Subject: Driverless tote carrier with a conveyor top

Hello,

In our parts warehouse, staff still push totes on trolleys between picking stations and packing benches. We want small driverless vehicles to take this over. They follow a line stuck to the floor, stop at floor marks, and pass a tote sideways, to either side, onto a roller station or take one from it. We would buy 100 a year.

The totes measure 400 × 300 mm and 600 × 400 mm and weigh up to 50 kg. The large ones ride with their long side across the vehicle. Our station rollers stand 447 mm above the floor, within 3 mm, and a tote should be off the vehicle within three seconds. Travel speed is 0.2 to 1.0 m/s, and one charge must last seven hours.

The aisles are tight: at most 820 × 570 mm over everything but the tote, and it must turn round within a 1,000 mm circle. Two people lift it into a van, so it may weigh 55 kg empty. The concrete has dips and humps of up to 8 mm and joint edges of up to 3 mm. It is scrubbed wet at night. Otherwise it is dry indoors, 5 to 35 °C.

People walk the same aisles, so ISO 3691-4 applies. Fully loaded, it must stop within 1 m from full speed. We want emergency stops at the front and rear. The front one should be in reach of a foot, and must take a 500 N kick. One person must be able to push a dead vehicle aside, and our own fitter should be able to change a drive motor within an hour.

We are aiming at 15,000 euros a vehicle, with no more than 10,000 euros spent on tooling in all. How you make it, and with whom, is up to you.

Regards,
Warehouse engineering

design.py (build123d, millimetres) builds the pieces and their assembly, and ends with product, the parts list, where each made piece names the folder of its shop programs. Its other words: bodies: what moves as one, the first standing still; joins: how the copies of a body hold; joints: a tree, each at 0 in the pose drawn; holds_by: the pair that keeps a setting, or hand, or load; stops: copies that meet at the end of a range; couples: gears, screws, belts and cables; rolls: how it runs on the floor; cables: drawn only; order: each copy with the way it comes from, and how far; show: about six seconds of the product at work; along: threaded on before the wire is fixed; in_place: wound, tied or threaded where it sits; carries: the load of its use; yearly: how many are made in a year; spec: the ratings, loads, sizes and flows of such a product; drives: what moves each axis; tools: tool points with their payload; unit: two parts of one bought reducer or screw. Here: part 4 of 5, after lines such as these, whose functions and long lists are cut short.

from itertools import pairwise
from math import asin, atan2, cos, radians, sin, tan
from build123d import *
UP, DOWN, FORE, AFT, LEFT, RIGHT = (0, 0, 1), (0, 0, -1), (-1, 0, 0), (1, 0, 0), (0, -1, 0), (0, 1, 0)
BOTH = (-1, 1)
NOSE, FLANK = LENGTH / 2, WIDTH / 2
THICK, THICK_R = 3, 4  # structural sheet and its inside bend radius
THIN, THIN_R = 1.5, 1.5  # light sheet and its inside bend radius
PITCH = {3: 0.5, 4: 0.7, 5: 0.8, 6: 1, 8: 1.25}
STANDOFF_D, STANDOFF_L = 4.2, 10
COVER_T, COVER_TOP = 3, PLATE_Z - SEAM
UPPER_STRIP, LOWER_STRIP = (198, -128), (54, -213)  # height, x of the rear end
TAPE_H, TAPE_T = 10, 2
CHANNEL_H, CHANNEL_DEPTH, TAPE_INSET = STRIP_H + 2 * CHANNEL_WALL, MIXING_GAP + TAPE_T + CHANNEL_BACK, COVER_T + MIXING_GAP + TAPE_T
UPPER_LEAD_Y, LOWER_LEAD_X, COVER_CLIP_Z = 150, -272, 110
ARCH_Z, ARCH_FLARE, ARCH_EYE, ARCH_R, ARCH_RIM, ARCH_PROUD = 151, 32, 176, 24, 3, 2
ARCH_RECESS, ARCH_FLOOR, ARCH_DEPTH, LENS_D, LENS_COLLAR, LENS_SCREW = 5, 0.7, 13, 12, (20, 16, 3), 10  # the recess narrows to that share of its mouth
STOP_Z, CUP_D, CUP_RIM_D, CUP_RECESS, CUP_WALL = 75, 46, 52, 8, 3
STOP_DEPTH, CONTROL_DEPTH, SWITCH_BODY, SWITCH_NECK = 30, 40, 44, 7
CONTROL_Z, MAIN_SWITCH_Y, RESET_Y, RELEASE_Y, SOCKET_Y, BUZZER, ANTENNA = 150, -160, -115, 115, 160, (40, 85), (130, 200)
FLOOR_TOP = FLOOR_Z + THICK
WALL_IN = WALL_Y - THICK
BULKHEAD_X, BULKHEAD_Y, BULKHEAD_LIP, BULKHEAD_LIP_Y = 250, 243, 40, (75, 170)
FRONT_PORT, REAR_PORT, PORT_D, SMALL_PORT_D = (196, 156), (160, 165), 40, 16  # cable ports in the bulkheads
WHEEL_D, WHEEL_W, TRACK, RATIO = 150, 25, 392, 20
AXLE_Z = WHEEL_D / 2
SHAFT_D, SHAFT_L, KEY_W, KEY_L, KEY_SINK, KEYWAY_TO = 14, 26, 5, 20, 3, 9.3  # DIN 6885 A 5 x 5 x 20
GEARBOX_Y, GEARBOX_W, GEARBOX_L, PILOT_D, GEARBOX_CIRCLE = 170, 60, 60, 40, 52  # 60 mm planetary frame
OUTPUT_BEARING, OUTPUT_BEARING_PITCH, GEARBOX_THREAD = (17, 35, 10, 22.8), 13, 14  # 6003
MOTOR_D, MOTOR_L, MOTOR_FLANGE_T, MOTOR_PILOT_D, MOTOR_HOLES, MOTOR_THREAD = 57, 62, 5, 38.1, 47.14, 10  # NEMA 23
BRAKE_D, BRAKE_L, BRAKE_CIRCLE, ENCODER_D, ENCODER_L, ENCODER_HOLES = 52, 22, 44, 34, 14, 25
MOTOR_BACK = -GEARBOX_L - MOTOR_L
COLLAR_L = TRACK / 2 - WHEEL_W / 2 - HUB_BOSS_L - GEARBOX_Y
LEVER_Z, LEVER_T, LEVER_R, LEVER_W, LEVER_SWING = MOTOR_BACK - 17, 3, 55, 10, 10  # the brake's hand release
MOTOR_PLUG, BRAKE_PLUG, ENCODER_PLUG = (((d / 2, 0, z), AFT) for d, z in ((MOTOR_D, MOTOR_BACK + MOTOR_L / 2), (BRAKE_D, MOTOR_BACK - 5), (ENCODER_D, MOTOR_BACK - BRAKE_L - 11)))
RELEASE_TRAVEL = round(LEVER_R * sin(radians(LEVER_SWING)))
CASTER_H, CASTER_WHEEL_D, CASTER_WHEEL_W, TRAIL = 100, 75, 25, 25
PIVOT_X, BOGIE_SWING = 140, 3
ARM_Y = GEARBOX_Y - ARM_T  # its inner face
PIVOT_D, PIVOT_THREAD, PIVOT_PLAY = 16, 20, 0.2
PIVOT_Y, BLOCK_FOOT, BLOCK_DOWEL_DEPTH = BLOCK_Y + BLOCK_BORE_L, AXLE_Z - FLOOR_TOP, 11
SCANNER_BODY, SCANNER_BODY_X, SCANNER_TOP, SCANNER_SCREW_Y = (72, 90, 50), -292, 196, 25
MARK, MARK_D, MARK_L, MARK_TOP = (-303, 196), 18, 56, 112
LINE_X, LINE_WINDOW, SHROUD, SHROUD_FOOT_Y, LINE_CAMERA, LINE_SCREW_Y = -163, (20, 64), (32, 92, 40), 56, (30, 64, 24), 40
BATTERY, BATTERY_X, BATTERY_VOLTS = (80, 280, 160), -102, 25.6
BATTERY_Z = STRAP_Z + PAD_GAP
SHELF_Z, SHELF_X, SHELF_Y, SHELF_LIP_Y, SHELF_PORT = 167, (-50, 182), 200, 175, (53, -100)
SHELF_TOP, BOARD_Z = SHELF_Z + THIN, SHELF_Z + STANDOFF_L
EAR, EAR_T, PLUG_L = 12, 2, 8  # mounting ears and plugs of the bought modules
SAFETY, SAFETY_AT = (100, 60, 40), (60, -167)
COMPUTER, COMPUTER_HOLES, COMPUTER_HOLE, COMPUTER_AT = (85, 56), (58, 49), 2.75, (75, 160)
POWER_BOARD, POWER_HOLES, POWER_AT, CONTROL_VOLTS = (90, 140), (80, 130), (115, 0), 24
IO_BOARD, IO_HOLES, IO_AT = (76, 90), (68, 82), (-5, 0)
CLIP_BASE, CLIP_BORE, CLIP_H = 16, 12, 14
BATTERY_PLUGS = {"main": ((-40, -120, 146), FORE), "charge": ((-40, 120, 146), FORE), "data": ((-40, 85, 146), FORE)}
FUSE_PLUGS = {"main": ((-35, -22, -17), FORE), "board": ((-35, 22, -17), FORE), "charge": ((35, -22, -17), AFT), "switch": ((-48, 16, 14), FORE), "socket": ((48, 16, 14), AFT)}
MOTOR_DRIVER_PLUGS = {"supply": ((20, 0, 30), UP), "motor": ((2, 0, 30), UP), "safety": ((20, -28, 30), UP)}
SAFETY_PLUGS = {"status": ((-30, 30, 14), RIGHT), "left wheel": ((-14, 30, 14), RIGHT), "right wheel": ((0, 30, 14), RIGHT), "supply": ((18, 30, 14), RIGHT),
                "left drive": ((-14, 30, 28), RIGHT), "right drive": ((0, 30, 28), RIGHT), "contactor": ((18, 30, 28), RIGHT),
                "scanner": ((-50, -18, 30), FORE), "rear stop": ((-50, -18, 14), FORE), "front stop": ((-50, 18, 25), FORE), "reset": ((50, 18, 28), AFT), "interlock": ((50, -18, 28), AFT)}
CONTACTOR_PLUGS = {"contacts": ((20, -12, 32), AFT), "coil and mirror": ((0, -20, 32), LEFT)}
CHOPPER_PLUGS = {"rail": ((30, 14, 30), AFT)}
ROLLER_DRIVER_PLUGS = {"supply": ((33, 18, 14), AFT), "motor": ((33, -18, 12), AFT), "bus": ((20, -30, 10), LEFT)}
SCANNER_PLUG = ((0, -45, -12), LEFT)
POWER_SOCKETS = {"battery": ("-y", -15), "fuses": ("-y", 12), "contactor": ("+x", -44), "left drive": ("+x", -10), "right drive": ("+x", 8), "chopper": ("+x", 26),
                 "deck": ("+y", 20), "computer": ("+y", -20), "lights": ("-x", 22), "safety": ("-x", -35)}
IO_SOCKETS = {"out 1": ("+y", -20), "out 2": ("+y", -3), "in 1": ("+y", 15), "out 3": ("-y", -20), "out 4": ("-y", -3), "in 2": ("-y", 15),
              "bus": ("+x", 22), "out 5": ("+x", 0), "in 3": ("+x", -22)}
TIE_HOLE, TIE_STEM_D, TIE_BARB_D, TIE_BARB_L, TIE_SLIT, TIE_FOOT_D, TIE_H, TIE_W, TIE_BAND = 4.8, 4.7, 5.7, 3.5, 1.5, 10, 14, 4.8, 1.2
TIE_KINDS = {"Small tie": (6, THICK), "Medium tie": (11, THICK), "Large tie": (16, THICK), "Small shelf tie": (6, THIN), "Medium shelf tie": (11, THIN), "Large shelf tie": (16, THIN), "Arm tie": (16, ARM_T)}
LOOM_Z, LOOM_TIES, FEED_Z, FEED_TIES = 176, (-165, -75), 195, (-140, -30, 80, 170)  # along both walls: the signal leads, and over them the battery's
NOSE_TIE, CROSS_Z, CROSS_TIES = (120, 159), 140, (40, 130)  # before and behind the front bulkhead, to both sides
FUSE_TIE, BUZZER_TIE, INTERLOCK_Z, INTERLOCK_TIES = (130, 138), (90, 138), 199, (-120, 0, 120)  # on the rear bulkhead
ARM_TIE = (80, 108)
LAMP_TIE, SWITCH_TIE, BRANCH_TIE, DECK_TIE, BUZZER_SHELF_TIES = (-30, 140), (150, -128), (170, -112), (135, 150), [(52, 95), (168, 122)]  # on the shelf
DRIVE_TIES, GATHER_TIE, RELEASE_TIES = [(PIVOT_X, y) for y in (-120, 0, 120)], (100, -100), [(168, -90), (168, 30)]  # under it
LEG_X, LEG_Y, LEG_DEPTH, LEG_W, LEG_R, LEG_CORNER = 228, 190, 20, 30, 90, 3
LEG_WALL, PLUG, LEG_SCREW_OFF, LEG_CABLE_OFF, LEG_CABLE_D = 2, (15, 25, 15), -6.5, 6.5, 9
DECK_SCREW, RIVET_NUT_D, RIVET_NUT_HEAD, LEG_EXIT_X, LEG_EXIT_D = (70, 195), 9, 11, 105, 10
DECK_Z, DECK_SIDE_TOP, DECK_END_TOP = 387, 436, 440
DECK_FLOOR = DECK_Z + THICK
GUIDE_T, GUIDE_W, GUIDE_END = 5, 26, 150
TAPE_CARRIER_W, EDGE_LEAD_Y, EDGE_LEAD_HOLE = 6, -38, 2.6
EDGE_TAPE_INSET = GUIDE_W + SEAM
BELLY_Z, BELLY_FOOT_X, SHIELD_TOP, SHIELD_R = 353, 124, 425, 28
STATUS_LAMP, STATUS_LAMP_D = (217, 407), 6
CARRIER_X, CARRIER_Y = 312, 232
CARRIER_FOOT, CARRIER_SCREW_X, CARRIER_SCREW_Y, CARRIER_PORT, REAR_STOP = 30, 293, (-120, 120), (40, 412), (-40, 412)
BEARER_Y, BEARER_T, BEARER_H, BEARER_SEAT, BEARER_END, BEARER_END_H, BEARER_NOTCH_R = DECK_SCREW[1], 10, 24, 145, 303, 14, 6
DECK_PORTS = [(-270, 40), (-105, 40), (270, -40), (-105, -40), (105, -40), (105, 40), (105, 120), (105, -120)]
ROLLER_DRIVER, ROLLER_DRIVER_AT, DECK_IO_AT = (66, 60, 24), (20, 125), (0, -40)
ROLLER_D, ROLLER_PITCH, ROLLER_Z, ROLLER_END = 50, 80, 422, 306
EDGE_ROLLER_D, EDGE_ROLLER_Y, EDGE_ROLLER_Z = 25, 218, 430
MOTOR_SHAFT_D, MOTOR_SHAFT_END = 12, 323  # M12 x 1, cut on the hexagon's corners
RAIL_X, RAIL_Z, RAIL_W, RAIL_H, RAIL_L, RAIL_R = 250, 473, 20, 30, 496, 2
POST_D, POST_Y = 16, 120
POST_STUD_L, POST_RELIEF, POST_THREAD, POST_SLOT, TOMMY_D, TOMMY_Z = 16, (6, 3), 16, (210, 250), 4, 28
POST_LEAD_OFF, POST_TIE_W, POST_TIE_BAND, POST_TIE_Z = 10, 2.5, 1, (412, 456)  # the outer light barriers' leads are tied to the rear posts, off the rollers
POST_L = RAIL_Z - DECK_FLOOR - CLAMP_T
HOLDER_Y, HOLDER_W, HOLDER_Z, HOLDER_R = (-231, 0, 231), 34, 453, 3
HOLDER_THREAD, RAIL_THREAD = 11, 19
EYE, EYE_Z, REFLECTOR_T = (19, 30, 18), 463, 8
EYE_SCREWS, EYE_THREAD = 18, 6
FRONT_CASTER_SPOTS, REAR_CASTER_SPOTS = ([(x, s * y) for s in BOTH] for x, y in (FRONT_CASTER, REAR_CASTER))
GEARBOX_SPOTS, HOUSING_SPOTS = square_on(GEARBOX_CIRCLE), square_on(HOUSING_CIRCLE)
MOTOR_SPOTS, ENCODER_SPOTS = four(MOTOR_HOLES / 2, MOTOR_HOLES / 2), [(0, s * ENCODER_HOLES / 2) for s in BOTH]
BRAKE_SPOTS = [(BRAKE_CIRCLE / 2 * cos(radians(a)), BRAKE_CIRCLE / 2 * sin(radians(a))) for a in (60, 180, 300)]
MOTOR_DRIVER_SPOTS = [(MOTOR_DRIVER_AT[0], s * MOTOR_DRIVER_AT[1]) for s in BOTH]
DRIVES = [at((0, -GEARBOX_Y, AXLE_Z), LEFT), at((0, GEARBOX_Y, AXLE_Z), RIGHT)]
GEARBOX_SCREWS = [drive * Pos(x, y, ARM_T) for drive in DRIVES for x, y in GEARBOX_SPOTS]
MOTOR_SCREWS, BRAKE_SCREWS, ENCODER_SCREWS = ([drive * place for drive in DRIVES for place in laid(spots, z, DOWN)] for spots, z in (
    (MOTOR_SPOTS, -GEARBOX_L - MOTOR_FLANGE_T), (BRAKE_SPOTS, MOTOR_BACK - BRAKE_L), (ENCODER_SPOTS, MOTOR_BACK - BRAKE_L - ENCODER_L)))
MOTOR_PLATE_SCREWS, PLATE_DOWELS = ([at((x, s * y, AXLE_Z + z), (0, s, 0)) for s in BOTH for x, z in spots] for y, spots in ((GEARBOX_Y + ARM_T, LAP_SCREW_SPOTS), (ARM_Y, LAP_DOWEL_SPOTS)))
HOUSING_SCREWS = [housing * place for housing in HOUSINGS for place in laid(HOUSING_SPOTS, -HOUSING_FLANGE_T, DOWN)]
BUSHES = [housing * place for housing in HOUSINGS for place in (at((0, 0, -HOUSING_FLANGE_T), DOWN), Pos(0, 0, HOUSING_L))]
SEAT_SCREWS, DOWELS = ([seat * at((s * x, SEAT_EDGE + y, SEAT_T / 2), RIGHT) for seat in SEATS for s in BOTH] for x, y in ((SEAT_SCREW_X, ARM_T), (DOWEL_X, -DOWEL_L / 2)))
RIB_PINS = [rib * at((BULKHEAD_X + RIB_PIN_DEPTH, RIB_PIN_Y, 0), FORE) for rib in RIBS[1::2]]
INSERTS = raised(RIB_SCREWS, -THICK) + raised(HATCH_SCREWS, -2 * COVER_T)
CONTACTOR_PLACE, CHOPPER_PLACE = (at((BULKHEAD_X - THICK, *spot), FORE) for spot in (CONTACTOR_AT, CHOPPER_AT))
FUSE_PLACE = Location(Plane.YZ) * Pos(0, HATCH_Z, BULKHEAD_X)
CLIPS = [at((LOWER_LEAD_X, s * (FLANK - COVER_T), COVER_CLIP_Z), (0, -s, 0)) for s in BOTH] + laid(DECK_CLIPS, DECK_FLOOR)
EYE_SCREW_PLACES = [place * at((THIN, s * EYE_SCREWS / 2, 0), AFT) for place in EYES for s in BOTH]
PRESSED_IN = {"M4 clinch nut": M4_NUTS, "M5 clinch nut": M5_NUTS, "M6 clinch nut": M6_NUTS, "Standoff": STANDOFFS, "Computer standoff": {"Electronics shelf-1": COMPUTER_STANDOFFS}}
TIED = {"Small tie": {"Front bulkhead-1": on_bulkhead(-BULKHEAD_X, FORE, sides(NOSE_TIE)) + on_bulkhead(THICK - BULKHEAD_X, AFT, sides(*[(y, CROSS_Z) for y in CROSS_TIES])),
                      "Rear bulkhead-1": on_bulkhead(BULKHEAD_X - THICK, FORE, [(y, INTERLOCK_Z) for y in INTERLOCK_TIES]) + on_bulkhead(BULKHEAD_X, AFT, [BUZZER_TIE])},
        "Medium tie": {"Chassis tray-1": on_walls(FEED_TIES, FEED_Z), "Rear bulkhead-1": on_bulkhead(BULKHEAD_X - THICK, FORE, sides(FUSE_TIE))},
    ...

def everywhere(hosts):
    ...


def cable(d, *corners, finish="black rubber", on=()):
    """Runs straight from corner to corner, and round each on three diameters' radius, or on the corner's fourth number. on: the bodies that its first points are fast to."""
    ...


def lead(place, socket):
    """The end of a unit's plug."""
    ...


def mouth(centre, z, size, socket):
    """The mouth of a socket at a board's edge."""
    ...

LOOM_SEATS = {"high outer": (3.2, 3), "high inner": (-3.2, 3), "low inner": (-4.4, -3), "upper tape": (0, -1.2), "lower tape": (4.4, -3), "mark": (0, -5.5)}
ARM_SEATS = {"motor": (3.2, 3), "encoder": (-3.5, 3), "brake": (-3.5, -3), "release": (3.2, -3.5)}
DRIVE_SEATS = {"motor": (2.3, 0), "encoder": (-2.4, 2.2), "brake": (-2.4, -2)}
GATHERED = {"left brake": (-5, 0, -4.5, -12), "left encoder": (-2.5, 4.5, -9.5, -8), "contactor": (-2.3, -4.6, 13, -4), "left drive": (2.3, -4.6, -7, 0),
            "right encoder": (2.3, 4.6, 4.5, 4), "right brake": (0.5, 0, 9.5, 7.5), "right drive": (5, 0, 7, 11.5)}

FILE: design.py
def harness():
    power = {name: mouth(POWER_AT, BOARD_Z, POWER_BOARD, s) for name, s in POWER_SOCKETS.items()}
    base = {name: mouth(IO_AT, BOARD_Z, IO_BOARD, s) for name, s in IO_SOCKETS.items()}
    deck = {name: mouth(DECK_IO_AT, BELLY_Z + STANDOFF_L, IO_BOARD, s) for name, s in IO_SOCKETS.items()}
    battery, fuses, safety, contactor, chopper, roller = ({name: lead(place, s) for name, s in plugs.items()} for place, plugs in (
        (Pos(BATTERY_X, 0, BATTERY_Z), BATTERY_PLUGS), (FUSE_PLACE, FUSE_PLUGS), (Pos(*SAFETY_AT, SHELF_TOP), SAFETY_PLUGS),
        (CONTACTOR_PLACE, CONTACTOR_PLUGS), (CHOPPER_PLACE, CHOPPER_PLUGS), (Pos(*ROLLER_DRIVER_AT, BELLY_Z + THIN), ROLLER_DRIVER_PLUGS)))
    level, high, low = power["battery"].Z, 192, SHELF_Z - TIE_H  # lanes: at the boards, over them, under the shelf
    wall, nose, front, rear, tail = WALL_IN - TIE_H, -BULKHEAD_X - TIE_H, THICK + TIE_H - BULKHEAD_X, BULKHEAD_X - THICK - TIE_H, BULKHEAD_X + TIE_H  # along the walls and the bulkheads' faces
    terminals, usb, trough = NOSE - CONTROL_DEPTH, COMPUTER_AT[0] - COMPUTER[0] / 2, DECK_FLOOR + 12
    port_y, port_z = REAR_PORT

    def in_port(side, seat, x):
        return x, side * (FRONT_PORT[0] + LOOM_SEATS[seat][0]), FRONT_PORT[1] + LOOM_SEATS[seat][1]

    def on_wall(side, seat, x):
        return x, side * (wall + LOOM_SEATS[seat][0]), LOOM_Z + LOOM_SEATS[seat][1]

    def loom(side, seat, start, end):
        """From x = start through a port of the front bulkhead, and along the wall to x = end."""
        return [in_port(side, seat, start), in_port(side, seat, -230), on_wall(side, seat, -190), on_wall(side, seat, end)]

    def crossing(side, end):
        """Behind the front bulkhead to a wall, and along it."""
        return [(front, side * 12, CROSS_Z), (front, side * 160, CROSS_Z), on_wall(side, "low inner", -184), on_wall(side, "low inner", end)]

    def into(socket, y):
        return [(socket.X, y, socket.Z), socket]

    def to_board(side, dx, dz, socket):
        """From the wall through a tie on the shelf to the light and sensor board."""
        x, y = LAMP_TIE[0] + dx, LAMP_TIE[1]
        return [(-54 + 2 * dx, side * (y + 40), LOOM_Z - 3 + dz), (x, side * (y + 14), level + dz), (x, side * (y - 20), level + dz), *into(socket, side * 66)]

    def gathered(name, socket):
        """Through the gathering tie, up through the shelf's port and into the safety controller."""
        dy, dz, dx, across_port = GATHERED[name]
        x, y, z = SHELF_PORT[0] + dx, SHELF_PORT[1] + across_port, low + dz
        plugged = into(socket, socket.Y + 8) if name == "contactor" else [(x, socket.Y, socket.Z)]
        return [(GATHER_TIE[0] + 14, GATHER_TIE[1] + dy, z), (GATHER_TIE[0] - 7, GATHER_TIE[1] + dy, z), (GATHER_TIE[0] - 19, y, z - 2), (x, y, z - 2), (x, y, socket.Z), *plugged]

    def on_arm(side, seat, x):
        return x, side * (ARM_Y - TIE_H + ARM_SEATS[seat][0]), ARM_TIE[1] + ARM_SEATS[seat][1]

    def hung(seat, y):
        return PIVOT_X + DRIVE_SEATS[seat][0], y, low + DRIVE_SEATS[seat][1]

    def over_the_pivot(side, seat, start, rise):
        """Tied to the bogie arm and then to the shelf: the lead flexes between them, where the bogie moves least."""
        tied = on_arm(side, seat, start)
        return [tied, on_arm(side, seat, rise), hung(seat, tied[1])]

    def fused(d, side, pack, inlet, outlet, terminal):
        """From the pack's front along a wall, and through the fuse block to the rear cover."""
        return [cable(d, pack, (pack.X - 30, pack.Y, pack.Z), (pack.X - 30, side * wall, FEED_Z), (205, side * wall, FEED_Z), (rear, side * wall, inlet.Z), inlet, finish="red rubber"),
                cable(d, outlet, (tail, terminal[0], outlet.Z), (terminals - 14, *terminal), (terminals, *terminal), finish="red rubber")]

    def down_to(d, socket, unit):
        """Over the shelf's rear edge, to a unit on the bulkhead."""
        return cable(d, socket, (unit.X, unit.Y, level), unit, finish="red rubber")

    stop_x, coil = CUP_RECESS + STOP_DEPTH - NOSE, contactor["coil and mirror"]
    cables = [
        *fused(8, -1, battery["main"], fuses["main"], fuses["switch"], (MAIN_SWITCH_Y + 10, port_z - 1)),
        *fused(6, 1, battery["charge"], fuses["charge"], fuses["socket"], (SOCKET_Y - 4, CONTROL_Z + 5)),
        cable(8, (terminals, MAIN_SWITCH_Y - 8, port_z - 1), (rear - 5, MAIN_SWITCH_Y - 8, port_z - 1), (175, SWITCH_TIE[1], level), *into(power["battery"], SWITCH_TIE[1]), finish="red rubber"),
        cable(10, power["fuses"], (power["fuses"].X, BRANCH_TIE[1], level), (rear, BRANCH_TIE[1], fuses["board"].Z), fuses["board"], finish="red rubber"),
        down_to(7, power["contactor"], contactor["contacts"]), down_to(5, power["chopper"], chopper["rail"]),
        cable(4, coil, (coil.X, -76, coil.Z), (185, -102, coil.Z + 20), *gathered("contactor", safety["contactor"])),
        cable(4, power["safety"], (54, power["safety"].Y, level), (54, -62, level), *into(safety["supply"], -86)),
        cable(3, (terminals, RESET_Y, CONTROL_Z), (terminals - 14, RESET_Y, CONTROL_Z), (tail + 8, 8 - port_y, port_z - 9), (rear, 8 - port_y, port_z - 9), (215, -140, port_z - 3),
              (195, -130, port_z + 1), (190, -130, high + 4), (150, safety["reset"].Y, safety["reset"].Z), safety["reset"]),
        cable(3, (terminals, SOCKET_Y + 5, CONTROL_Z), (terminals - 14, SOCKET_Y + 5, CONTROL_Z), (tail + 8, port_y + 8, port_z), (rear, port_y + 8, port_z), (rear, port_y + 8, INTERLOCK_Z),
              (rear, safety["interlock"].Y, INTERLOCK_Z), (170, safety["interlock"].Y, safety["interlock"].Z), safety["interlock"]),
        cable(3, (terminals, SOCKET_Y - 2, CONTROL_Z - 7), (terminals - 10, SOCKET_Y - 2, CONTROL_Z - 7), (terminals - 10, RELEASE_Y, CONTROL_Z - 7), (terminals, RELEASE_Y, CONTROL_Z - 7)),
        cable(3, base["in 3"], (44, base["in 3"].Y, level), (44, -60, level), *into(safety["status"], -86)),
        cable(4, power["lights"], base["bus"]),
        cable(4, power["computer"], (power["computer"].X, COMPUTER_AT[1] - COMPUTER[1] / 2, level)),
        cable(3, base["out 5"], (46, 0, level), (BUZZER_SHELF_TIES[0][0], 18, high), (BUZZER_SHELF_TIES[0][0], 70, level), (BUZZER_SHELF_TIES[0][0], 112, level), (75, BUZZER_SHELF_TIES[1][1], high),
              (140, BUZZER_SHELF_TIES[1][1], high), (158, BUZZER_SHELF_TIES[1][1], level), (190, BUZZER_SHELF_TIES[1][1], level), (rear, port_y - 8, port_z - 8), (tail, port_y - 8, port_z - 8),
              (tail, 132, BUZZER_TIE[1]), (tail, 64, BUZZER_TIE[1]), (terminals - 16, *BUZZER), (terminals, *BUZZER)),
        cable(2, (COMPUTER_AT[0] + COMPUTER[0] / 2, port_y + 8, level), (122, port_y + 8, level), (132, port_y + 8, level + 7), (170, port_y + 8, level + 7), (rear - 13, port_y + 2, port_z + 11),
              (tail, port_y + 2, port_z + 11), (290, 145, ANTENNA[1]), (320, *ANTENNA), (NOSE - COVER_T - THIN, *ANTENNA)),
        cable(6, lead(Pos(SCANNER_BODY_X, 0, SCANNER_TOP), SCANNER_PLUG), (SCANNER_BODY_X, -68, SCANNER_TOP + SCANNER_PLUG[0][2]), (nose, -98, NOSE_TIE[1]), *loom(-1, "high outer", nose, -48),
              (-12, safety["scanner"].Y, safety["scanner"].Z), safety["scanner"]),
        cable(4, (stop_x, 0, STOP_Z), (front, 0, STOP_Z), *crossing(-1, -66), (-62, -185, LOOM_Z), (-40, safety["front stop"].Y, safety["front stop"].Z), safety["front stop"]),
        cable(3, (ARCH_DEPTH + 1.5 - NOSE, 14, ARCH_EYE), (ARCH_DEPTH + 1.5 - NOSE, 56, ARCH_EYE), (nose, 100, NOSE_TIE[1]), *loom(1, "high outer", nose, -48), (0, 172, high), (usb, 172, high)),
        cable(3, battery["data"], (-192, battery["data"].Y, battery["data"].Z), on_wall(1, "high inner", -192), on_wall(1, "high inner", -60), (-10, 162, high), (usb, 162, high)),
        cable(4, (LINE_X, 0, FLOOR_TOP + SHROUD[2] + LINE_CAMERA[2] + PLUG_L), (LINE_X, 0, CROSS_Z), *crossing(1, -66), (-62, 185, LOOM_Z), (-40, 150, high + 1.5), (usb, 150, high + 1.5)),
    ]
    for side, name, drive, spot in zip(BOTH, ("left", "right"), DRIVES, MOTOR_DRIVER_SPOTS):
        driver = {socket: lead(Pos(*spot, FLOOR_TOP), s) for socket, s in MOTOR_DRIVER_PLUGS.items()}
        motor, brake, encoder = (lead(drive, s) for s in (MOTOR_PLUG, BRAKE_PLUG, ENCODER_PLUG))
        supply, wheel, bogie, inhibit = power[f"{name} drive"], safety[f"{name} wheel"], f"{name} bogie", driver["safety"]
        turn_off = {seat: hung(seat, -60 if side > 0 else GATHER_TIE[1] + GATHERED[f"left {seat}"][0]) for seat in ("brake", "encoder")}
        cables += [
            cable(6, supply, (195, supply.Y, level), (195, supply.Y, low - 12), (driver["supply"].X, spot[1], 95), driver["supply"], finish="red rubber"),
            cable(6, motor, (0, motor.Y, 138), *over_the_pivot(side, "motor", 52, 108), hung("motor", side * 104), (driver["motor"].X, spot[1], 110), driver["motor"], finish="orange rubber", on=[bogie] * 4),
            cable(4, inhibit, (inhibit.X, inhibit.Y, 100), *([hung("motor", 26), hung("motor", -16), (PIVOT_X + 2, -42, low - 10), (PIVOT_X - 20, -62, low - 10)] if side > 0 else []),
                  *gathered(f"{name} drive", safety[f"{name} drive"])),
            cable(3, brake, (0, brake.Y, 120), (40, brake.Y, 120), *over_the_pivot(side, "brake", 58, 108), turn_off["brake"], *gathered(f"{name} brake", wheel), on=[bogie] * 5),
            cable(4, encoder, (0, encoder.Y, 115), (58, encoder.Y, 115), *over_the_pivot(side, "encoder", 58, 102), turn_off["encoder"], *gathered(f"{name} encoder", wheel), on=[bogie] * 5),
        ]
        # Brake release: a wire is hooked in each brake's lever, and its sleeve bears on the brake's lug.
        lever_y, lever_z, y = side * (GEARBOX_Y + LEVER_Z - LEVER_T / 2), AXLE_Z + LEVER_R, RELEASE_Y + side * 2.2
        across_base = [(RELEASE_TIES[0][0], side * (ARM_Y - TIE_H), low, 25), (RELEASE_TIES[0][0], 60, low, 40), (RELEASE_TIES[0][0], y, CONTROL_Z, 25)] if side < 0 else [(195, y, CONTROL_Z, 40)]
        sleeve = cable(4, (0, side * (GEARBOX_Y + MOTOR_BACK), lever_z), (0, side * 58, lever_z, 25), (*on_arm(side, "release", 50), 25), (*on_arm(side, "release", 110), 40), *across_base,
                       (terminals, y, CONTROL_Z), finish="grey rubber", on=[bogie] * 4)
        wire = [[f"{name} brake lever", (0, lever_y, lever_z), (0, side, 0)], *sleeve["through"][:-1], ["release handle", (terminals + 4, y, CONTROL_Z), AFT]]
        cables += [sleeve, {"d": 1.2, "finish": "steel", "through": wire}]
        top, bottom, mark = (base[socket] for socket in (("out 3", "out 4", "in 2") if side < 0 else ("out 1", "out 2", "in 1")))
        tape_x, tape_y, clip_y = TAPE_INSET - NOSE, side * (FLANK - TAPE_INSET), side * (FLANK - COVER_T - CLIP_H)
        cables += [
            cable(3, (tape_x, side * UPPER_LEAD_Y, UPPER_STRIP[0]), (-315, side * UPPER_LEAD_Y, UPPER_STRIP[0]), *loom(side, "upper tape", -285, -57), *to_board(side, -2.5, 1.5, top)),
            cable(3, (LOWER_LEAD_X, tape_y, LOWER_STRIP[0]), (LOWER_LEAD_X, tape_y - side * 16, LOWER_STRIP[0]), (LOWER_LEAD_X, clip_y, COVER_CLIP_Z - 12), (LOWER_LEAD_X, clip_y, CROSS_Z),
                  *loom(side, "lower tape", LOWER_LEAD_X, -48), *to_board(side, 2.5, 1.5, bottom)),
            cable(3, (MARK[0], side * MARK[1], MARK_TOP), *loom(side, "mark", MARK[0], -54), *to_board(side, 0, -2, mark)),
        ]

    leg_y, hoop_z, port_x, belly = LEG_Y + LEG_CABLE_OFF, DECK_Z - LEG_DEPTH / 2, DECK_PORTS[-1][0], deck["bus"].Z
    gap, guide_x, guide_z = ROLLER_PITCH / 2, NOSE - EDGE_TAPE_INSET - TAPE_T, DECK_Z - GUIDE_T / 2

    def from_guide(end):
        x, y = end * DECK_PORTS[2][0], end * EDGE_LEAD_Y
        return [(end * guide_x, y, guide_z), (end * (guide_x - 14), y, guide_z), (x + end * 20, y, DECK_Z - 10), (x, y, DECK_Z - 10), (x, y, trough), (end * port_x, y, trough), (end * port_x, y, belly)]

    def from_barrier(side):
        y = side * (POST_Y + POST_LEAD_OFF)
        return [(RAIL_X, side * (HOLDER_Y[-1] - EYE[1] / 2), RAIL_Z - 4), (RAIL_X, y, RAIL_Z - 4), (RAIL_X, y, trough), (200, y, trough), (160, side * (POST_Y - 2), trough), (port_x, side * (POST_Y - 2), trough)]

    return cables + [
        cable(6, power["deck"], (power["deck"].X, leg_y, level), (LEG_X, leg_y, level), (LEG_X, leg_y, hoop_z, LEG_R), (LEG_EXIT_X, leg_y, hoop_z),
              (LEG_EXIT_X, roller["supply"].Y, hoop_z), roller["supply"], finish="red rubber"),
        cable(6, (NOSE - STOP_DEPTH, *REAR_STOP), (295, *REAR_STOP), (RAIL_X, 4 - gap, trough + 7), (200, -gap, trough + 4.8), (-port_x, -gap, trough + 4.8), (-port_x, -gap, belly - 3),
              (-port_x, -POST_Y, belly - 3), (-LEG_EXIT_X, -150, hoop_z), (-LEG_EXIT_X, -leg_y, hoop_z), (-LEG_X, -leg_y, hoop_z, LEG_R), (-LEG_X, -leg_y, level + 4),
              on_wall(-1, "high inner", -184), on_wall(-1, "high inner", -52), (-22, safety["rear stop"].Y, safety["rear stop"].Z), safety["rear stop"]),
        cable(5, (MOTOR_SHAFT_END, 0, ROLLER_Z), (341, 0, ROLLER_Z), (341, *CARRIER_PORT), (270, *CARRIER_PORT), (200, gap, trough + 4), (port_x, gap, trough + 4), (port_x, gap, belly - 3),
              (port_x, roller["motor"].Y, belly - 3), roller["motor"], finish="orange rubber"),
        cable(4, deck["bus"], (62, deck["bus"].Y, belly), (62, 30, belly - 6), (roller["bus"].X, 62, belly - 6), roller["bus"]),
        cable(2.5, *from_guide(-1), *into(deck["out 1"], -EDGE_LEAD_Y)),
        cable(2.5, *from_guide(1), deck["out 5"]),
        cable(3, (RAIL_X, -EYE[1] / 2, RAIL_Z - 4), (RAIL_X, -gap - 2, RAIL_Z - 4), (RAIL_X, -gap - 2, trough), (port_x, -gap - 2, trough), (port_x, -gap - 2, belly), (70, deck["in 3"].Y, belly), deck["in 3"]),
        cable(3, *from_barrier(1), (port_x, POST_Y - 2, belly + 7), (80, 70, belly + 7), (deck["in 1"].X, gap, belly + 5), deck["in 1"]),
        cable(3, *from_barrier(-1), (port_x, 2 - POST_Y, belly), *into(deck["in 2"], 2 - POST_Y)),
        cable(2.5, (STATUS_LAMP[0], 10 - FLANK, STATUS_LAMP[1]), (STATUS_LAMP[0], -228, STATUS_LAMP[1]), (STATUS_LAMP[0], -15 - BEARER_Y, DECK_FLOOR + 2),
              (STATUS_LAMP[0], 15 - BEARER_Y, DECK_FLOOR + 2), (185, -135, DECK_FLOOR + 2), (140, -2 - POST_Y, trough), (port_x, -2 - POST_Y, trough), (port_x, -2 - POST_Y, belly), *into(deck["out 4"], -8 - POST_Y)),
    ]


# ================================================================ product
def made(name, material, finish, **more):
    return {name: {"folder": name.lower().replace(" ", "_"), "material": material, "finish": finish, **more}}


def unit(name, finish, material, grams, **more):
    return {"bought": name, "finish": finish, "material": material, "grams": grams, **more}


def thread(d, pitch, start, end, male=False):
    return {"male": male, "d": d, "pitch": pitch, "from": start, "to": end}


def threads_at(spots, size, z, run):
    return [thread(size, PITCH[size], [x, y, z], [x, y, z + run]) for x, y in spots]


def named(name, *numbers):
    return [f"{name}-{n}" for n in numbers]


def put(way, travel, *copies):
    return {"put": list(copies), "from": way, "travel": travel}


def fit(name, places, *numbers, travel=25):
    """Steps that bring fasteners in along their own axes."""
    steps = {}
    for n in numbers or range(1, len(places) + 1):
        steps.setdefault(tuple(round(v) for v in places[n - 1].z_axis.direction), []).append(f"{name}-{n}")
    return [put(way, travel, *names) for way, names in steps.items()]


def owners(hosts):
    """For each copy in turn, what it sits in."""
    return [owner for owner, places in hosts.items() for _ in places]


def press_in(kinds, host, travel):
    """Steps that press each kind of nut, standoff or tie into a piece."""
    return [step for name, hosts in kinds.items() if host in hosts for step in fit(name, everywhere(hosts), *[n for n, owner in enumerate(owners(hosts), 1) if owner == host], travel=travel)]


def clinch(host):
    return press_in(PRESSED_IN, host, 12)


def push_ties(*hosts):
    return [step for host in hosts for step in press_in(TIED, host, 45)]


def group(name, first, *steps):
    return {"group": name, "steps": [{"put": [first]}, *steps]}


GEARBOX, MOTOR = "planetary gearbox 20:1, two stages, 60 mm frame", "brushless motor 24 V 100 W 3000 rpm, NEMA 23, Hall sensors"
WHEEL = "drive wheel 150 x 25, polyurethane tread cast and bonded on an aluminium core, bore 14 H7 with a DIN 6885 keyway, 120 kg"
BRAKE, ENCODER = "spring-applied brake 0.2 Nm, 24 V 6 W, hand release with a cable anchor", "incremental safety encoder 1000 lines, sine and cosine, 5 V 0.3 W"
CASTER, CASTER_PARTS = "swivel caster 75 mm, polyurethane, double ball race, 75 kg", ["Caster plate", "Caster fork", "Caster wheel"]
ROLLER_MOTOR = "motor roller 50 mm, brushless 24 V 35 W with planetary gear 20:1, Hall sensors and spring-applied brake 3 Nm, 11 mm hexagon shaft"
IDLER = "conveyor roller 50 x 1.5, aluminium tube, two belt grooves, sealed ball bearings, spring-loaded 11 mm hexagon shaft, for 624 between the frames"
EDGE_IDLER = "conveyor roller 25 x 1.5, stainless tube, sealed ball bearings, spring-loaded 8 mm hexagon shaft, for 624 between the frames"
STOP = "emergency stop button 22 mm, two NC contacts, 24 V 2 A"
RELEASE = "latching pull handle 22 mm with two Bowden cables and one NC contact, 24 V"
SHEET, PLATE, STAINLESS = "aluminium 5052-H32", "aluminium 6061-T6", "stainless steel 304"
PAINT, PLASTIC = "#2c2c2a paint", "#2c2c2a plastic"
ROLLER_JOINTS = ["roller 1", "roller 2", "motor roller", "roller 3", "roller 4"]
ROLLER_TUBES = ["Roller tube-1", "Roller tube-2", "Motor roller-1", "Roller tube-3", "Roller tube-4"]
SIDES, LEVELS = {"left": 1, "right": 2}, ("Upper", "Lower")
CASTER_NAMES = [f"{end} {side}" for end in ("front", "rear") for side in SIDES]
# what each bogie carries, and how many of each
ON_BOGIE = {"Bogie arm": 1, "Pivot housing": 1, "Pivot bush": 2, "Housing screw": 4, "Caster seat": 1, "Dowel": 2, "Seat screw": 2, "Rear caster screw": 4, "Arm tie": 1,
            "Plate dowel": 2, "Motor plate": 1, "Motor plate screw": 4, "Gearbox housing": 1, "Gearbox screw": 4,
            "Shaft seal": 1, "Output bearing outer ring": 2, "Motor stator": 1, "Motor screw": 4, "Motor brake": 1, "Brake screw": 3, "Motor encoder": 1, "Encoder screw": 2}


def panel_thread(depth):
    return [thread(22, 1.5, [0, 0, 0], [0, 0, -depth], male=True)]


def share(n, count):
    """The numbers of the nth set of so many copies."""
    return range(count * (n - 1) + 1, count * n + 1)


def bogie(n, outward):
    """Built on the bench, as is the block that will shut it in on the pivot shaft."""
    pair, inward = share(n, 2), tuple(-v for v in outward)
    return [group(f"housing {n}", f"Pivot housing-{n}", *fit("Pivot bush", BUSHES, *pair)),
            group(f"seat {n}", f"Caster seat-{n}", put(outward, 20, *named("Dowel", *pair))),
            group(f"block {n}", f"Pivot block-{n}", put(DOWN, 20, f"Block dowel-{n}")),
            group(f"bogie {n}", f"Bogie arm-{n}", put(outward, 20, *named("Plate dowel", *pair)), put(inward, 70, f"@housing {n}"), *fit("Housing screw", HOUSING_SCREWS, *share(n, 4)),
                  put(inward, 20, f"@seat {n}"), *fit("Seat screw", SEAT_SCREWS, *pair), *push_ties(f"Bogie arm-{n}"))]


def drive_unit(n, outward):
    """Built and tested on the bench. It goes in, and comes out, through the opening in the chassis wall; so does the wheel."""
    pair, inward = share(n, 2), tuple(-v for v in outward)
    gearbox = [f"{part}-{n}" for part in ("Gearbox housing", "Gearbox output", "Gearbox input", "Shaft seal")] + [c for ring in ("inner", "outer") for c in named(f"Output bearing {ring} ring", *pair)]
    return [group(f"drive unit {n}", f"Motor plate-{n}", put(inward, 60, *gearbox), *fit("Gearbox screw", GEARBOX_SCREWS, *share(n, 4)),
                  put(inward, 30, f"Motor stator-{n}", f"Motor rotor-{n}"), *fit("Motor screw", MOTOR_SCREWS, *share(n, 4), travel=70),
                  put(inward, 40, f"Motor brake-{n}", f"Brake disc-{n}", f"Brake lever-{n}"), *fit("Brake screw", BRAKE_SCREWS, *share(n, 3), travel=40),
                  put(inward, 20, f"Motor encoder-{n}", f"Encoder disc-{n}"), *fit("Encoder screw", ENCODER_SCREWS, *pair), put(UP, 15, f"Key-{n}")),
            put(outward, 250, f"@drive unit {n}"), *fit("Motor plate screw", MOTOR_PLATE_SCREWS, *share(n, 4), travel=80),
            put(outward, 90, f"Wheel hub-{n}", f"Tyre-{n}"), put(outward, 60, f"Hub washer-{n}"), put(outward, 60, f"Hub screw-{n}")]


def cover_ribs(n):
    """The four ribs of a cover, with their inserts and pins."""
    upper, lower = share(n, 4)[1::2], share(n, 4)[::2]
    return [*[group(f"rib {k}", f"Cover rib-{k}", *fit("Insert", INSERTS, k, k + 1, travel=12)) for k in lower],
            *[group(f"rib {k}", f"Cover rib-{k}", *fit("Rib pin", RIB_PINS, k // 2), *(fit("Insert", INSERTS, 6 + k // 2, travel=12) if n == 2 else [])) for k in upper]]


def roller(*copies):
    """Lowered into the deck, and pushed forward into its hole in the front carrier."""
    return {"put": list(copies), "path": [[12, 0, 0], [0, 0, 70]]}


def rail(n, inward, eye):
    three = (3 * n - 2, 3 * n - 1, 3 * n)
    return [group(f"rail {n}", f"Rail-{n}", put(DOWN, 20, *named("Rail post", 2 * n - 1, 2 * n)), put(UP, 60, *named("Sensor holder", *three)), put(UP, 15, *named("Holder screw", *three)),
                  put(inward, 30, *named(eye, 1, 2, 3)), *fit("Sensor screw", EYE_SCREW_PLACES, *range(6 * n - 5, 6 * n + 1))),
            put(UP, 90, f"@rail {n}")]


product = {
    "name": "Line-guided tote carrier with roller deck",
    "yearly": 100,
    "pieces": {
        **made("Chassis tray", SHEET, PAINT), **made("Front bulkhead", SHEET, PAINT), **made("Rear bulkhead", SHEET, PAINT),
        **made("Front bridge", SHEET, PAINT), **made("Left wheel box", SHEET, "aluminium"), **made("Right wheel box", SHEET, "aluminium"),
        **made("Motor plate", PLATE, "aluminium"), **made("Pivot block", PLATE, "aluminium"),
        **made("Bogie arm", PLATE, "aluminium"), **made("Pivot housing", PLATE, "aluminium"), **made("Pivot spacer", PLATE, "aluminium"), **made("Caster seat", PLATE, "aluminium"),
        **made("Scanner bracket", SHEET, "aluminium"), **made("Mark bracket", SHEET, "aluminium"), **made("Camera shroud", "PA12", "black plastic"),
        **made("Front cover", "ABS", PLASTIC), **made("Rear cover", "ABS", PLASTIC), **made("Cover rib", "ABS", PLASTIC), **made("Fuse hatch", "ABS", PLASTIC),
        **made("Upper diffuser", "acrylic", "white plastic"), **made("Lower diffuser", "acrylic", "white plastic"),
        **made("Upper channel lip", "ABS", "white plastic"), **made("Lower channel lip", "ABS", "white plastic"),
        **made("Upper channel back", "ABS", "white plastic"), **made("Lower channel back", "ABS", "white plastic"),
        **made("Camera bezel", "PA12", "black plastic"), **made("Stop cup", "PA12", "black plastic"), **made("Stop backing", SHEET, PAINT),
        **made("Left side panel", SHEET, PAINT), **made("Right side panel", SHEET, PAINT),
        **made("Badge ring", SHEET, "#6a6a68 paint"), **made("Badge disc", "acrylic", "black plastic"),
        **made("Battery tray", SHEET, "aluminium"), **made("Battery strap", SHEET, "aluminium"), **made("Battery pad", "foam", "black foam"),
        **made("Shelf ledge", SHEET, "aluminium"), **made("Electronics shelf", SHEET, "aluminium"), **made("Power board", "FR4", "green plastic"), **made("Light and sensor board", "FR4", "green plastic"),
        **made("Top plate", PLATE, PAINT), **made("Leg hoop", STAINLESS, "polished stainless steel"), **made("Leg plug", STAINLESS, "stainless steel"),
        **made("Deck pan", SHEET, PAINT), **made("Front carrier", SHEET, PAINT), **made("Rear carrier", SHEET, PAINT), **made("Deck end cover", SHEET, PAINT), **made("Rear end cover", SHEET, PAINT),
        **made("Right corner cap", "PA12", PLASTIC), **made("Left corner cap", "PA12", PLASTIC), **made("Side shield", SHEET, PAINT),
        **made("Edge light guide", "acrylic", "#19aee0 plastic"), **made("Tape carrier", "acrylic", "black plastic"), **made("Belly pan", SHEET, PAINT),
        **made("Rail", PLATE, PAINT, threads=[thread(8, PITCH[8], [0, s * POST_Y, 0], [0, s * POST_Y, RAIL_THREAD]) for s in BOTH]),
        **made("Rail post", PLATE, PAINT, threads=[thread(8, PITCH[8], [0, 0, POST_L + POST_RELIEF[1]], [0, 0, POST_L + POST_STUD_L], male=True)]),
        **made("Post clamp", PLATE, PAINT), **made("Sensor holder", SHEET, PAINT), **made("Deck bearer", PLATE, PAINT),

        "Gearbox housing": unit(GEARBOX, "steel", "steel", 520, threads=[*threads_at(GEARBOX_SPOTS, 5, 0, -GEARBOX_THREAD), *threads_at(MOTOR_SPOTS, 4, -GEARBOX_L, MOTOR_THREAD)]),
        "Gearbox output": unit(GEARBOX, "steel", "steel", 260, threads=threads_at([(0, 0)], 5, COLLAR_L + SHAFT_L, -GEARBOX_THREAD)),
        "Gearbox input": unit(GEARBOX, "steel", "steel", 120), "Shaft seal": unit(GEARBOX, "black rubber", "rubber NBR", 5),
        "Output bearing inner ring": unit(GEARBOX, "steel", "steel", 13), "Output bearing outer ring": unit(GEARBOX, "steel", "steel", 26),
        "Motor stator": unit(MOTOR, "black paint", "steel", 580, threads=threads_at(BRAKE_SPOTS, 3, MOTOR_BACK, MOTOR_THREAD)), "Motor rotor": unit(MOTOR, "steel", "steel", 220),
        "Motor brake": unit(BRAKE, "zinc steel", "steel", 210, threads=threads_at(ENCODER_SPOTS, 3, MOTOR_BACK - BRAKE_L, MOTOR_THREAD)), "Brake disc": unit(BRAKE, "steel", "steel", 25),
        "Brake lever": unit(BRAKE, "zinc steel", "steel", 20),
        "Release housing": unit(RELEASE, "black plastic", "PA6", 90, threads=panel_thread(14)), "Release handle": unit(RELEASE, "yellow plastic", "PA6", 20),
        "Motor encoder": unit(ENCODER, "black plastic", "PC", 18), "Encoder disc": unit(ENCODER, "aluminium", "aluminium", 2),
        "Wheel hub": unit(WHEEL, "aluminium", PLATE, 630), "Tyre": unit(WHEEL, "dark grey rubber", "TPU", 155),
        "Key": unit("parallel key DIN 6885 A 5 x 5 x 20", "steel", "steel C45", 4),
        "Hub washer": unit("shaft end washer 5.3 x 25 x 2", "zinc steel", "steel", 7),
        "Caster plate": unit(CASTER, "zinc steel", "steel", 120), "Caster fork": unit(CASTER, "zinc steel", "steel", 150), "Caster wheel": unit(CASTER, "grey rubber", "TPU", 110),
        "Pivot shaft": unit("ground shaft 16 h7 x 420, stainless, both ends tapped M8", "stainless steel", "stainless steel 420", 640,
                            threads=[thread(8, PITCH[8], [0, 0, s * PIVOT_Y], [0, 0, s * (PIVOT_Y - PIVOT_THREAD)]) for s in BOTH]),
        "Pivot bush": unit("flanged plain bush 16 x 18 x 12, bronze with a PTFE lining", "bronze", "phosphor bronze", 7),
        "Thrust washer": unit("hardened thrust washer 16 x 29 x 1", "steel", "steel", 4), "Buffer": {"bought": "FOOT 10x3"},
        "Motor roller": unit(ROLLER_MOTOR, "stainless steel", STAINLESS, 1150),
        "Motor roller drive": unit(ROLLER_MOTOR, "steel", "steel", 1350, threads=[thread(MOTOR_SHAFT_D, 1, [0, 0, -ROLLER_END - CARRIER_X], [0, 0, -ROLLER_END - MOTOR_SHAFT_END], male=True)]),
        "Roller tube": unit(IDLER, "polished aluminium", PLATE, 490), "Roller shaft": unit(IDLER, "zinc steel", "steel", 550),
        "Edge roller tube": unit(EDGE_IDLER, "stainless steel", STAINLESS, 560), "Edge roller shaft": unit(EDGE_IDLER, "zinc steel", "steel", 290),

        "Motor roller nut": unit("thin nut M12 x 1", "zinc steel", "steel", 9, threads=[thread(MOTOR_SHAFT_D, 1, [0, 0, 0], [0, 0, 6])]),
        "Belt": unit("endless round belt 5 mm, polyurethane, 268 long, fitted with 10 per cent stretch", "black rubber", "TPU", 7),

        "Battery": unit("LiFePO4 battery pack 25.6 V 20 Ah with BMS protection, thermistor, fuses of 40 A and 15 A at its plugs, charge gauge and serial port", "blue plastic", "ABS", 4800),
        "Fuse block": unit("covered blade fuse block, seven separate ways, 32 V: fuses 30 A, 15 A, three of 7.5 A and two of 5 A", "black plastic", "PBT-GF30", 190),
        "Main switch": unit("rotary battery switch with a 22 mm neck, two poles, 32 V 32 A", "black plastic", "PA6", 110, threads=panel_thread(-SWITCH_NECK)),
        "Charge socket": unit("keyed charge socket 22 mm, 30 V 10 A, with a pilot contact", "black plastic", "PA6", 30, threads=panel_thread(14)),
        "Reset button": unit("push button 22 mm, one NO contact, 24 V", "blue plastic", "PA6", 30, threads=panel_thread(14)),
        "Buzzer": unit("buzzer 22 mm, 24 V 0.5 W", "black plastic", "PA6", 25, threads=panel_thread(14)),
        "Stop button": unit(STOP, "yellow plastic", "PA6", 35, threads=panel_thread(14)), "Stop button head": unit(STOP, "#e0403c plastic", "PA6", 10),
        "Ring nut": unit("ring nut M22 x 1.5", "black plastic", "PA6", 2, threads=[thread(22, 1.5, [0, 0, 0], [0, 0, 5])]),
        "Contactor": unit("DC contactor 30 A, coil 24 V 2 W with suppressor and mirror contact", "grey plastic", "PA6", 130),
        "Safety controller": unit("safety controller 24 V 5 W, two channels, 12 safe inputs, 20 safe outputs 24 V 0.5 A, drive monitor for two encoders with SS1, limited speed and speed difference",
                                  "yellow plastic", "PC", 360),
        "Brake chopper": unit("brake chopper 31 V with its resistor, 4.7 ohm, 200 W peak, in a metal case", "aluminium", "aluminium", 170),
        "Motor driver": unit("BLDC servo driver 24 V, 10 A rated 20 A peak, up to 36 V, CAN, quick-stop input, two STO inputs, IP54", "black paint", "aluminium", 250),
        "Roller driver": unit("motor roller driver 24 V 5 A, up to 36 V, CAN, brake switch with its own supply pin", "grey plastic", "PC", 90),
        "Computer": unit("single-board computer 5 V 8 W with WLAN, CAN, inertial sensor and heat sink", "green plastic", "FR4", 90),
        "Antenna": unit("adhesive WLAN antenna", "black plastic", "PET", 3),
        "Laser scanner": unit("safety laser scanner 24 V 4 W, two OSSD outputs, warning output, four switched field sets", "#55555a plastic", "aluminium", 670,
                              threads=[thread(5, PITCH[5], [0, s * SCANNER_SCREW_Y, 0], [0, s * SCANNER_SCREW_Y, -10]) for s in BOTH]),
        "Line camera": unit("line camera with LED lighting, USB 5 V 1.5 W", "black plastic", "aluminium", 80),
        "Front camera": unit("board camera with M12 lens, USB 5 V 0.5 W", "dark grey plastic", "FR4", 12),
        "Mark sensor": unit("red-light floor mark sensor M18, 24 V 0.6 W", "#d84848 plastic", "PBT-GF30", 30, threads=[thread(MARK_D, 1, [0, 0, -4], [0, 0, -MARK_L], male=True)]),
        "Sensor nut": unit("thin nut M18 x 1", "black plastic", "PA6", 2, threads=[thread(MARK_D, 1, [0, 0, 0], [0, 0, 4])]),
        **{name: unit(sold_as, finish, "ABS", grams, threads=[thread(3, PITCH[3], [0, s * EYE_SCREWS / 2, 0], [-EYE_THREAD, s * EYE_SCREWS / 2, 0]) for s in BOTH]) for name, sold_as, finish, grams in (
            ("Light barrier", "retro-reflective light barrier 24 V 0.5 W", "#4a7fc8 plastic", 15), ("Reflector", "prism reflector 30 x 18", "black plastic", 5))},
        "Upper LED tape": unit("self-adhesive white LED tape 24 V 2 W, 10 wide, 120 LEDs a metre", "white plastic", "PET", 8),
        "Lower LED tape": unit("self-adhesive white LED tape 24 V 1.5 W, 10 wide, 120 LEDs a metre", "white plastic", "PET", 6),
        "Edge LED tape": unit("self-adhesive blue LED tape 24 V 2 W, 4.5 wide, 120 LEDs a metre", "white plastic", "PET", 8),
        "Status lamp": unit("red panel LED 6 mm with resistor, 24 V 0.2 W", "#a02030 plastic", "PC", 2),
        "Bulkhead grommet": unit("snap-in grommet for a 40 hole, bore 32", "black rubber", "rubber EPDM", 5),
        "Shelf grommet": unit("snap-in grommet for a 40 hole in 1.5 mm sheet, bore 32", "black rubber", "rubber EPDM", 4),
        "Leg grommet": unit("snap-in grommet for a 10 hole, bore 7", "black rubber", "rubber EPDM", 1),
        "Cable bush": unit("snap-in strain relief sleeve for a 9 hole and a 6 mm cable", "black rubber", "rubber EPDM", 1),
        "Cable clip": unit("self-adhesive cable clip, 12 mm", "black plastic", "PA6", 2), "Post tie": unit("cable tie 2.5 x 100", "black plastic", "PA6", 0.2),
        **{name: unit("snap-in grommet for a 16 hole, bore 10", "black rubber", "rubber EPDM", 1) for name in ("Deck grommet", "Release grommet", "Stop grommet")},
        **{name: unit(f"push-mount cable tie for a 4.8 hole in {sheet} mm sheet, drawn up to {bore} mm", "black plastic", "PA6", 1) for name, (bore, sheet) in TIE_KINDS.items()},

        "M4 clinch nut": {"bought": "CLINCH M4"}, "M5 clinch nut": {"bought": "CLINCH M5"}, "M6 clinch nut": {"bought": "CLINCH M6"},
        "Standoff": {"bought": "STANDOFF M3x10"}, "Computer standoff": {"bought": "STANDOFF M2.5x10"},
        "Shield stud": {"bought": "STUD M4x12", "finish": PAINT}, "Shield nut": {"bought": "ISO10511 M4"}, **{name: {"bought": "ISO2338 5x14"} for name in ("Dowel", "Plate dowel", "Block dowel")},
        "Rivet nut": unit("countersunk rivet nut M6", "stainless steel", STAINLESS, 3, threads=[thread(6, PITCH[6], [0, 0, 0], [0, 0, -12])]),
        "Rib pin": {"bought": "ISO2338 4x16"}, "Insert": {"bought": "INSERT M4x8"},
        # Medium threadlocker locks the screws of drives, hubs, casters, bogies, pivot blocks, legs and deck bearers, the motor roller's nut and the posts' studs.
        **{name: {"bought": size} for size, names in {
            "ISO4762 M3x20": ["Encoder screw"], "ISO4762 M3x30": ["Brake screw"], "ISO4762 M4x6": ["Panel pin screw"], "ISO4762 M4x12": ["Motor screw"],
            "ISO4762 M5x12": ["Hub screw"], "ISO4762 M6x20": ["Seat screw"], "ISO4762 M6x40": ["Deck screw"],
            "ISO7380 M2.5x6": ["Computer screw"], "ISO7380 M3x6": ["Board screw", "Deck board screw"], "ISO7380 M4x6": ["Shelf screw"],
            "ISO7380 M4x8": ["Mark bracket screw", "Panel screw", "Wheel box screw", "Floor module screw", "Bulkhead module screw", "Fuse block screw", "Ledge screw", "Shelf module screw",
                             "Belly screw", "Roller driver screw"],
            "ISO7380 M4x10": ["Shroud screw", "Backing screw", "Rib screw"], "ISO7380 M4x12": ["Guide screw", "Hatch screw"],
            "ISO7380 M5x10": ["Scanner screw", "Scanner bracket screw", "Strap screw", "Carrier screw"], "ISO7380 M5x16": ["Gearbox screw", "Housing screw", "Motor plate screw", "Bearer screw"],
            "ISO7380 M6x10": ["Front caster screw"], "ISO7380 M6x12": ["Rear caster screw"], "ISO7380 M6x16": ["Block screw"], "ISO7380 M6x25": ["Post screw"],
            "ISO7380 M8x16": ["Leg screw", "Pivot screw"],
            "TAPPING 2.2x8": ["Front camera screw"], "TAPPING 4.2x13": ["Line camera screw"], "TAPPING 4.2x19": ["Corner cap screw"]}.items() for name in names},
        "Top plate screw": {"bought": "ISO7380 M6x12", "finish": "stainless steel"},
        "Holder screw": {"bought": "ISO7380 M4x10", "finish": "blackened steel"}, "Sensor screw": {"bought": "ISO7380 M3x6", "finish": "blackened steel"},
    },
    "bodies": {
        "frame": ["Chassis tray-1"],
        **{f"{side} wheel": [f"{part}-{n}" for part in ("Gearbox output", "Key", "Wheel hub", "Tyre", "Hub washer", "Hub screw")] + named("Output bearing inner ring", 2 * n - 1, 2 * n) for side, n in SIDES.items()},
        **{f"{side} rotor": [f"{part}-{n}" for part in ("Motor rotor", "Gearbox input", "Brake disc", "Encoder disc")] for side, n in SIDES.items()},
        **{f"{side} bogie": [c for name, count in ON_BOGIE.items() for c in named(name, *share(n, count))] + [f"Caster plate-{n + 2}"] for side, n in SIDES.items()},
        **{f"{side} brake lever": [f"Brake lever-{n}"] for side, n in SIDES.items()}, "release handle": ["Release handle-1"],
        **{f"{name} {body}": [f"Caster {part}-{n}"] for n, name in enumerate(CASTER_NAMES, 1) for body, part in (("fork", "fork"), ("caster wheel", "wheel"))},
        **{name: [copy] for name, copy in zip(ROLLER_JOINTS, ROLLER_TUBES)},
        **{f"{side} edge roller": [f"Edge roller tube-{n}"] for side, n in SIDES.items()},
    },
    "joins": [
        # TIG stitch welds
        *[[copy, "Chassis tray-1", "weld"] for copy in ("Front bulkhead-1", "Rear bulkhead-1", *named("Front bridge", 1, 2))],
        *[["Front bulkhead-1", f"Front bridge-{n}", "weld"] for n in (1, 2)],
        *[[f"Leg plug-{n}", f"Leg hoop-{(n + 1) // 2}", "weld"] for n in range(1, 5)],
        *[[f"{name}-{n}", owner, join] for kinds, join in ((PRESSED_IN, "press"), (TIED, "snap")) for name, hosts in kinds.items() for n, owner in enumerate(owners(hosts), 1)],
        *[[f"Shield stud-{n}", f"Side shield-{(n + 1) // 2}", "press"] for n in range(1, 5)],
        *[[f"Rivet nut-{n}", f"Leg hoop-{(n + 1) // 2}", "crimp"] for n in range(1, 5)],
        *[[f"{dowel}-{n}", f"{host}-{(n + 1) // 2}", "press"] for dowel, host in (("Dowel", "Caster seat"), ("Plate dowel", "Bogie arm")) for n in range(1, 5)],
        *[[f"Block dowel-{n}", f"Pivot block-{n}", "press"] for n in (1, 2)],
        # the gearbox clamps the motor's shaft in a collet; the hubs of brake and encoder have set screws on its flat
        *[[f"{part}-{n}", f"Motor rotor-{n}", "press"] for n in (1, 2) for part in ("Gearbox input", "Brake disc", "Encoder disc")],
        *[[f"Pivot bush-{n}", f"Pivot housing-{(n + 1) // 2}", "press"] for n in range(1, 5)],
        *[[f"Insert-{n}", f"Cover rib-{rib}", "press"] for n, rib in enumerate((1, 1, 3, 3, 5, 5, 7, 7, 6, 8), 1)],
        # solvent cement for ribs, diffusers and light channels; acrylic adhesive for the rest
        *[[f"Cover rib-{n}", "Front cover-1" if n < 5 else "Rear cover-1", "glue"] for n in range(1, 9)],
        *[[f"{level} diffuser-{n}", "Front cover-1", "glue"] for level in LEVELS for n in (1, 2)],
        *[[f"{level} channel lip-{n}", other, "glue"] for level in LEVELS for n in range(1, 5) for other in ("Front cover-1", f"{level} channel back-{(n + 1) // 2}")],
        *[[f"{level} LED tape-{n}", f"{level} channel back-{n}", "glue"] for level in LEVELS for n in (1, 2)],
        *[[f"Tape carrier-{n}", other, "glue"] for n in (1, 2) for other in ("Deck pan-1", f"Edge LED tape-{n}")],
        *[[f"Badge {piece}-{n}", f"{side.title()} side panel-1", "glue"] for side, n in SIDES.items() for piece in ("ring", "disc")],
        ["Camera bezel-1", "Front cover-1", "glue"], ["Stop cup-1", "Front cover-1", "glue"], ["Antenna-1", "Rear cover-1", "glue"],
        *[[f"Battery pad-{n}", "Battery tray-1" if n < 3 else "Battery strap-1", "glue"] for n in range(1, 5)], ["Status lamp-1", "Deck pan-1", "glue"],
        *[[f"Buffer-{n}", "Chassis tray-1", "glue"] for n in range(1, 5)], *[[f"Rib pin-{n}", f"Cover rib-{2 * n}", "glue"] for n in range(1, 5)],
        *[[f"Cable clip-{n}", "Deck pan-1" if n > 2 else "Front cover-1", "glue"] for n in range(1, len(CLIPS) + 1)],
        *[[f"Post tie-{n}", f"Rail post-{(n + 1) // 2 + 2}", "tie"] for n in range(1, 5)],
    ],
    "joints": [
        *[{"name": f"{side} bogie", "type": "hinge", "on": "frame", "moves": f"{side} bogie", "at": [PIVOT_X, (2 * n - 3) * TRACK / 2, AXLE_Z], "axis": RIGHT, "range": [-BOGIE_SWING, BOGIE_SWING]}
          for side, n in SIDES.items()],
        *[{"name": f"{side} {part}", "type": "hinge", "on": f"{side} bogie", "moves": f"{side} {part}", "at": [0, (2 * n - 3) * y, AXLE_Z], "axis": LEFT}
          for side, n in SIDES.items() for part, y in (("wheel", GEARBOX_Y - OUTPUT_BEARING[2]), ("rotor", GEARBOX_Y - GEARBOX_L - MOTOR_L / 2))],
        {"name": "brake release", "type": "slide", "on": "frame", "moves": "release handle", "at": [NOSE, RELEASE_Y, CONTROL_Z], "axis": AFT, "range": [0, RELEASE_TRAVEL],
         "holds_by": ["Release housing-1", "Release handle-1"]},
        *[{"name": f"{side} brake lever", "type": "hinge", "on": f"{side} bogie", "moves": f"{side} brake lever", "at": [0, (2 * n - 3) * (GEARBOX_Y + LEVER_Z), AXLE_Z], "axis": [3 - 2 * n, 0, 0],
           "range": [0, LEVER_SWING]} for side, n in SIDES.items()],
        *[joint for name, (x, y), carrier in zip(CASTER_NAMES, FRONT_CASTER_SPOTS + REAR_CASTER_SPOTS, ("frame", "frame", "left bogie", "right bogie")) for joint in (
            {"name": f"{name} swivel", "type": "hinge", "on": carrier, "moves": f"{name} fork", "at": [x, y, CASTER_H - 12], "axis": UP},
            {"name": f"{name} caster wheel", "type": "hinge", "on": f"{name} fork", "moves": f"{name} caster wheel", "at": [x + TRAIL, y, CASTER_WHEEL_D / 2], "axis": LEFT})],
        *[{"name": name, "type": "hinge", "on": "frame", "moves": name, "at": [0, k * ROLLER_PITCH, ROLLER_Z], "axis": AFT} for k, name in enumerate(ROLLER_JOINTS, -2)],
        *[{"name": f"{side} edge roller", "type": "hinge", "on": "frame", "moves": f"{side} edge roller", "at": [0, (2 * n - 3) * EDGE_ROLLER_Y, EDGE_ROLLER_Z], "axis": AFT} for side, n in SIDES.items()],
    ],
    "stops": [*[{"joint": f"{side} bogie", "at": end * BOGIE_SWING, "between": [f"Bogie arm-{n}", f"Buffer-{n + end + 1}"]} for side, n in SIDES.items() for end in BOTH],
              *[{"joint": "brake release", "at": end, "between": ["Release handle-1", "Release housing-1"]} for end in (0, RELEASE_TRAVEL)]],
    "couples": [
        *[{"follows": f"{side} rotor", "drive": f"{side} wheel", "ratio": RATIO, "between": [f"Gearbox input-{n}", f"Gearbox output-{n}"], "unit": True} for side, n in SIDES.items()],
        *[{"follows": f"{side} brake lever", "drive": "brake release", "ratio": LEVER_SWING / RELEASE_TRAVEL, "cable": True} for side in SIDES],
        *[{"follows": ROLLER_JOINTS[a], "drive": ROLLER_JOINTS[b], "between": [ROLLER_TUBES[a], ROLLER_TUBES[b]], "belt": f"Belt-{min(a, b) + 1}"} for a, b in ((1, 2), (0, 1), (3, 2), (4, 3))],
    ],
    "drives": [
        *[{"joint": f"{side} wheel", "by": [f"Motor stator-{n}", f"Motor rotor-{n}"], "rated": 5.7, "peak": 8, "speed": 900, "brake": True} for side, n in SIDES.items()],
        {"joint": "motor roller", "by": ["Motor roller drive-1", "Motor roller-1"], "rated": 1.5, "peak": 3, "speed": 690, "brake": True},
    ],
    "rolls": {"along": FORE, "wheels": [["left wheel", "Tyre-1"], ["right wheel", "Tyre-2"], *[[f"{name} caster wheel", f"Caster wheel-{n}"] for n, name in enumerate(CASTER_NAMES, 1)]]},
    "tools": [{"on": "Deck pan-1", "at": [0, 0, ROLLER_Z + ROLLER_D / 2], "payload_kg": 50}],
    "carries": [{"on": ROLLER_TUBES, "newtons": 500}],
    # Rails. Seven fuses sit in the fuse block, behind the rear hatch; the pack's own two guard its leads as far as the block.
    #   battery, 25.6 V, 30 A fuse: pack > fuse > main switch > power board.
    #   charge, 29.2 V 10 A, 15 A fuse: charge socket > fuse > the pack's BMS.
    #   drives, 25.6 V: power board > contactor > power board > a 7.5 A fuse each > two motor drivers (7 A peak each); by a 5 A fuse and up the right rear leg, the roller driver (3 A).
    #     A relay on the power board charges this rail through 10 ohm before the contactor closes. The chopper, on a 7.5 A fuse, holds it under 32 V when the pack takes no braking current.
    #   logic, 20 to 32 V, 5 A fuse: the power board's two converters, which take up to 36 V, and the precharge resistor.
    #   24 V regulated, 2.5 A, of which 1.9 are drawn: converter on the power board > safety controller > scanner, contactor coil, precharge relay and the three brakes (0.25 A each);
    #     and > both light and sensor boards (the deck's through the leg cable and the roller driver). Neither charging nor braking raises it.
    #   5 V, 3 A: converter on the power board > computer > both cameras by USB. Its plug fits no other socket.
    # Each lead has its return core, and those from the power board to drivers, boards, safety controller and computer carry CAN too. The pack reports its charge to the computer by a serial lead.
    # Each motor has one lead to its driver: phases with Hall sensors. Its brake and its encoder have a lead each, straight to the safety controller.
    # The motor roller has one lead, to the roller driver; its brake's supply comes from the safety controller, through the power board and the leg cable.
    # Each stop button has a lead of its own to the safety controller; the rear one's comes down the left front leg.
    # Safety controller in, 10 of 12: scanner (2 OSSDs, 1 warning), two stop buttons (2 NC contacts each), reset button, the contactor's mirror contact,
    #   and one loop through the charge socket's pilot and the release handle. The encoders have the drive monitor's own two inputs.
    # Safety controller out, 16 of 20: to each motor driver 2 STO channels and 1 quick stop (with a copy of its encoder's signal), 3 brakes, contactor coil, precharge relay,
    #   4 for the scanner's field sets, and 1 status line.
    # Stopping. Someone in the scanner's warning field slows the vehicle to 0.3 m/s. A trip is a stop of category 1 (SS1): the drivers ramp both wheels down together at 1 m/s2,
    #   watched through the encoders. At standstill (so at once during a transfer), or as soon as a wheel leaves the ramp, STO and the contactor take the torque away and all three brakes close.
    #   A wheel's brake gives 4 Nm; going ahead, its tyre passes 4.1 empty and 7 loaded at friction 0.6, so the wheels keep turning when the brakes alone must stop it.
    #   Loaded, it stands within 0.75 m from 1.1 m/s, reaction included; the longest protective field reaches 1.1 m ahead.
    #   There is no restart while the mirror contact shows a welded contactor, a charger is plugged in or the brakes are released by hand.
    # Safe speeds. The scanner sees the 160 degrees ahead that the slot leaves it, and its field follows the encoders' speed. They trip the stop if either wheel runs over 1.1 m/s,
    #   if the wheels' speeds differ by more than 0.28 m/s (41 degrees a second), or if, backing, any corner passes 0.3 m/s: no part that the scanner does not lead moves out faster than that.
    # Base light and sensor board: four white tapes and the buzzer out, two mark sensors and the safety controller's status in. Deck board: two blue tapes and the status lamp out, three light barriers in.
    # The leg cables are drawn through before their plugs are crimped on. In the base, every long lead is tied to a wall, a bulkhead or the shelf, clear of the casters and bogies.
    # The leads have service loops, so that lid, covers and drive units come off before they are unplugged
    "cables": harness(),
    "order": [
        {"put": ["Chassis tray-1"]}, *clinch("Chassis tray-1"),
        *[group(copy.lower(), copy, *clinch(copy)) for copy in ("Front bridge-1", "Front bridge-2", "Front bulkhead-1", "Rear bulkhead-1")],
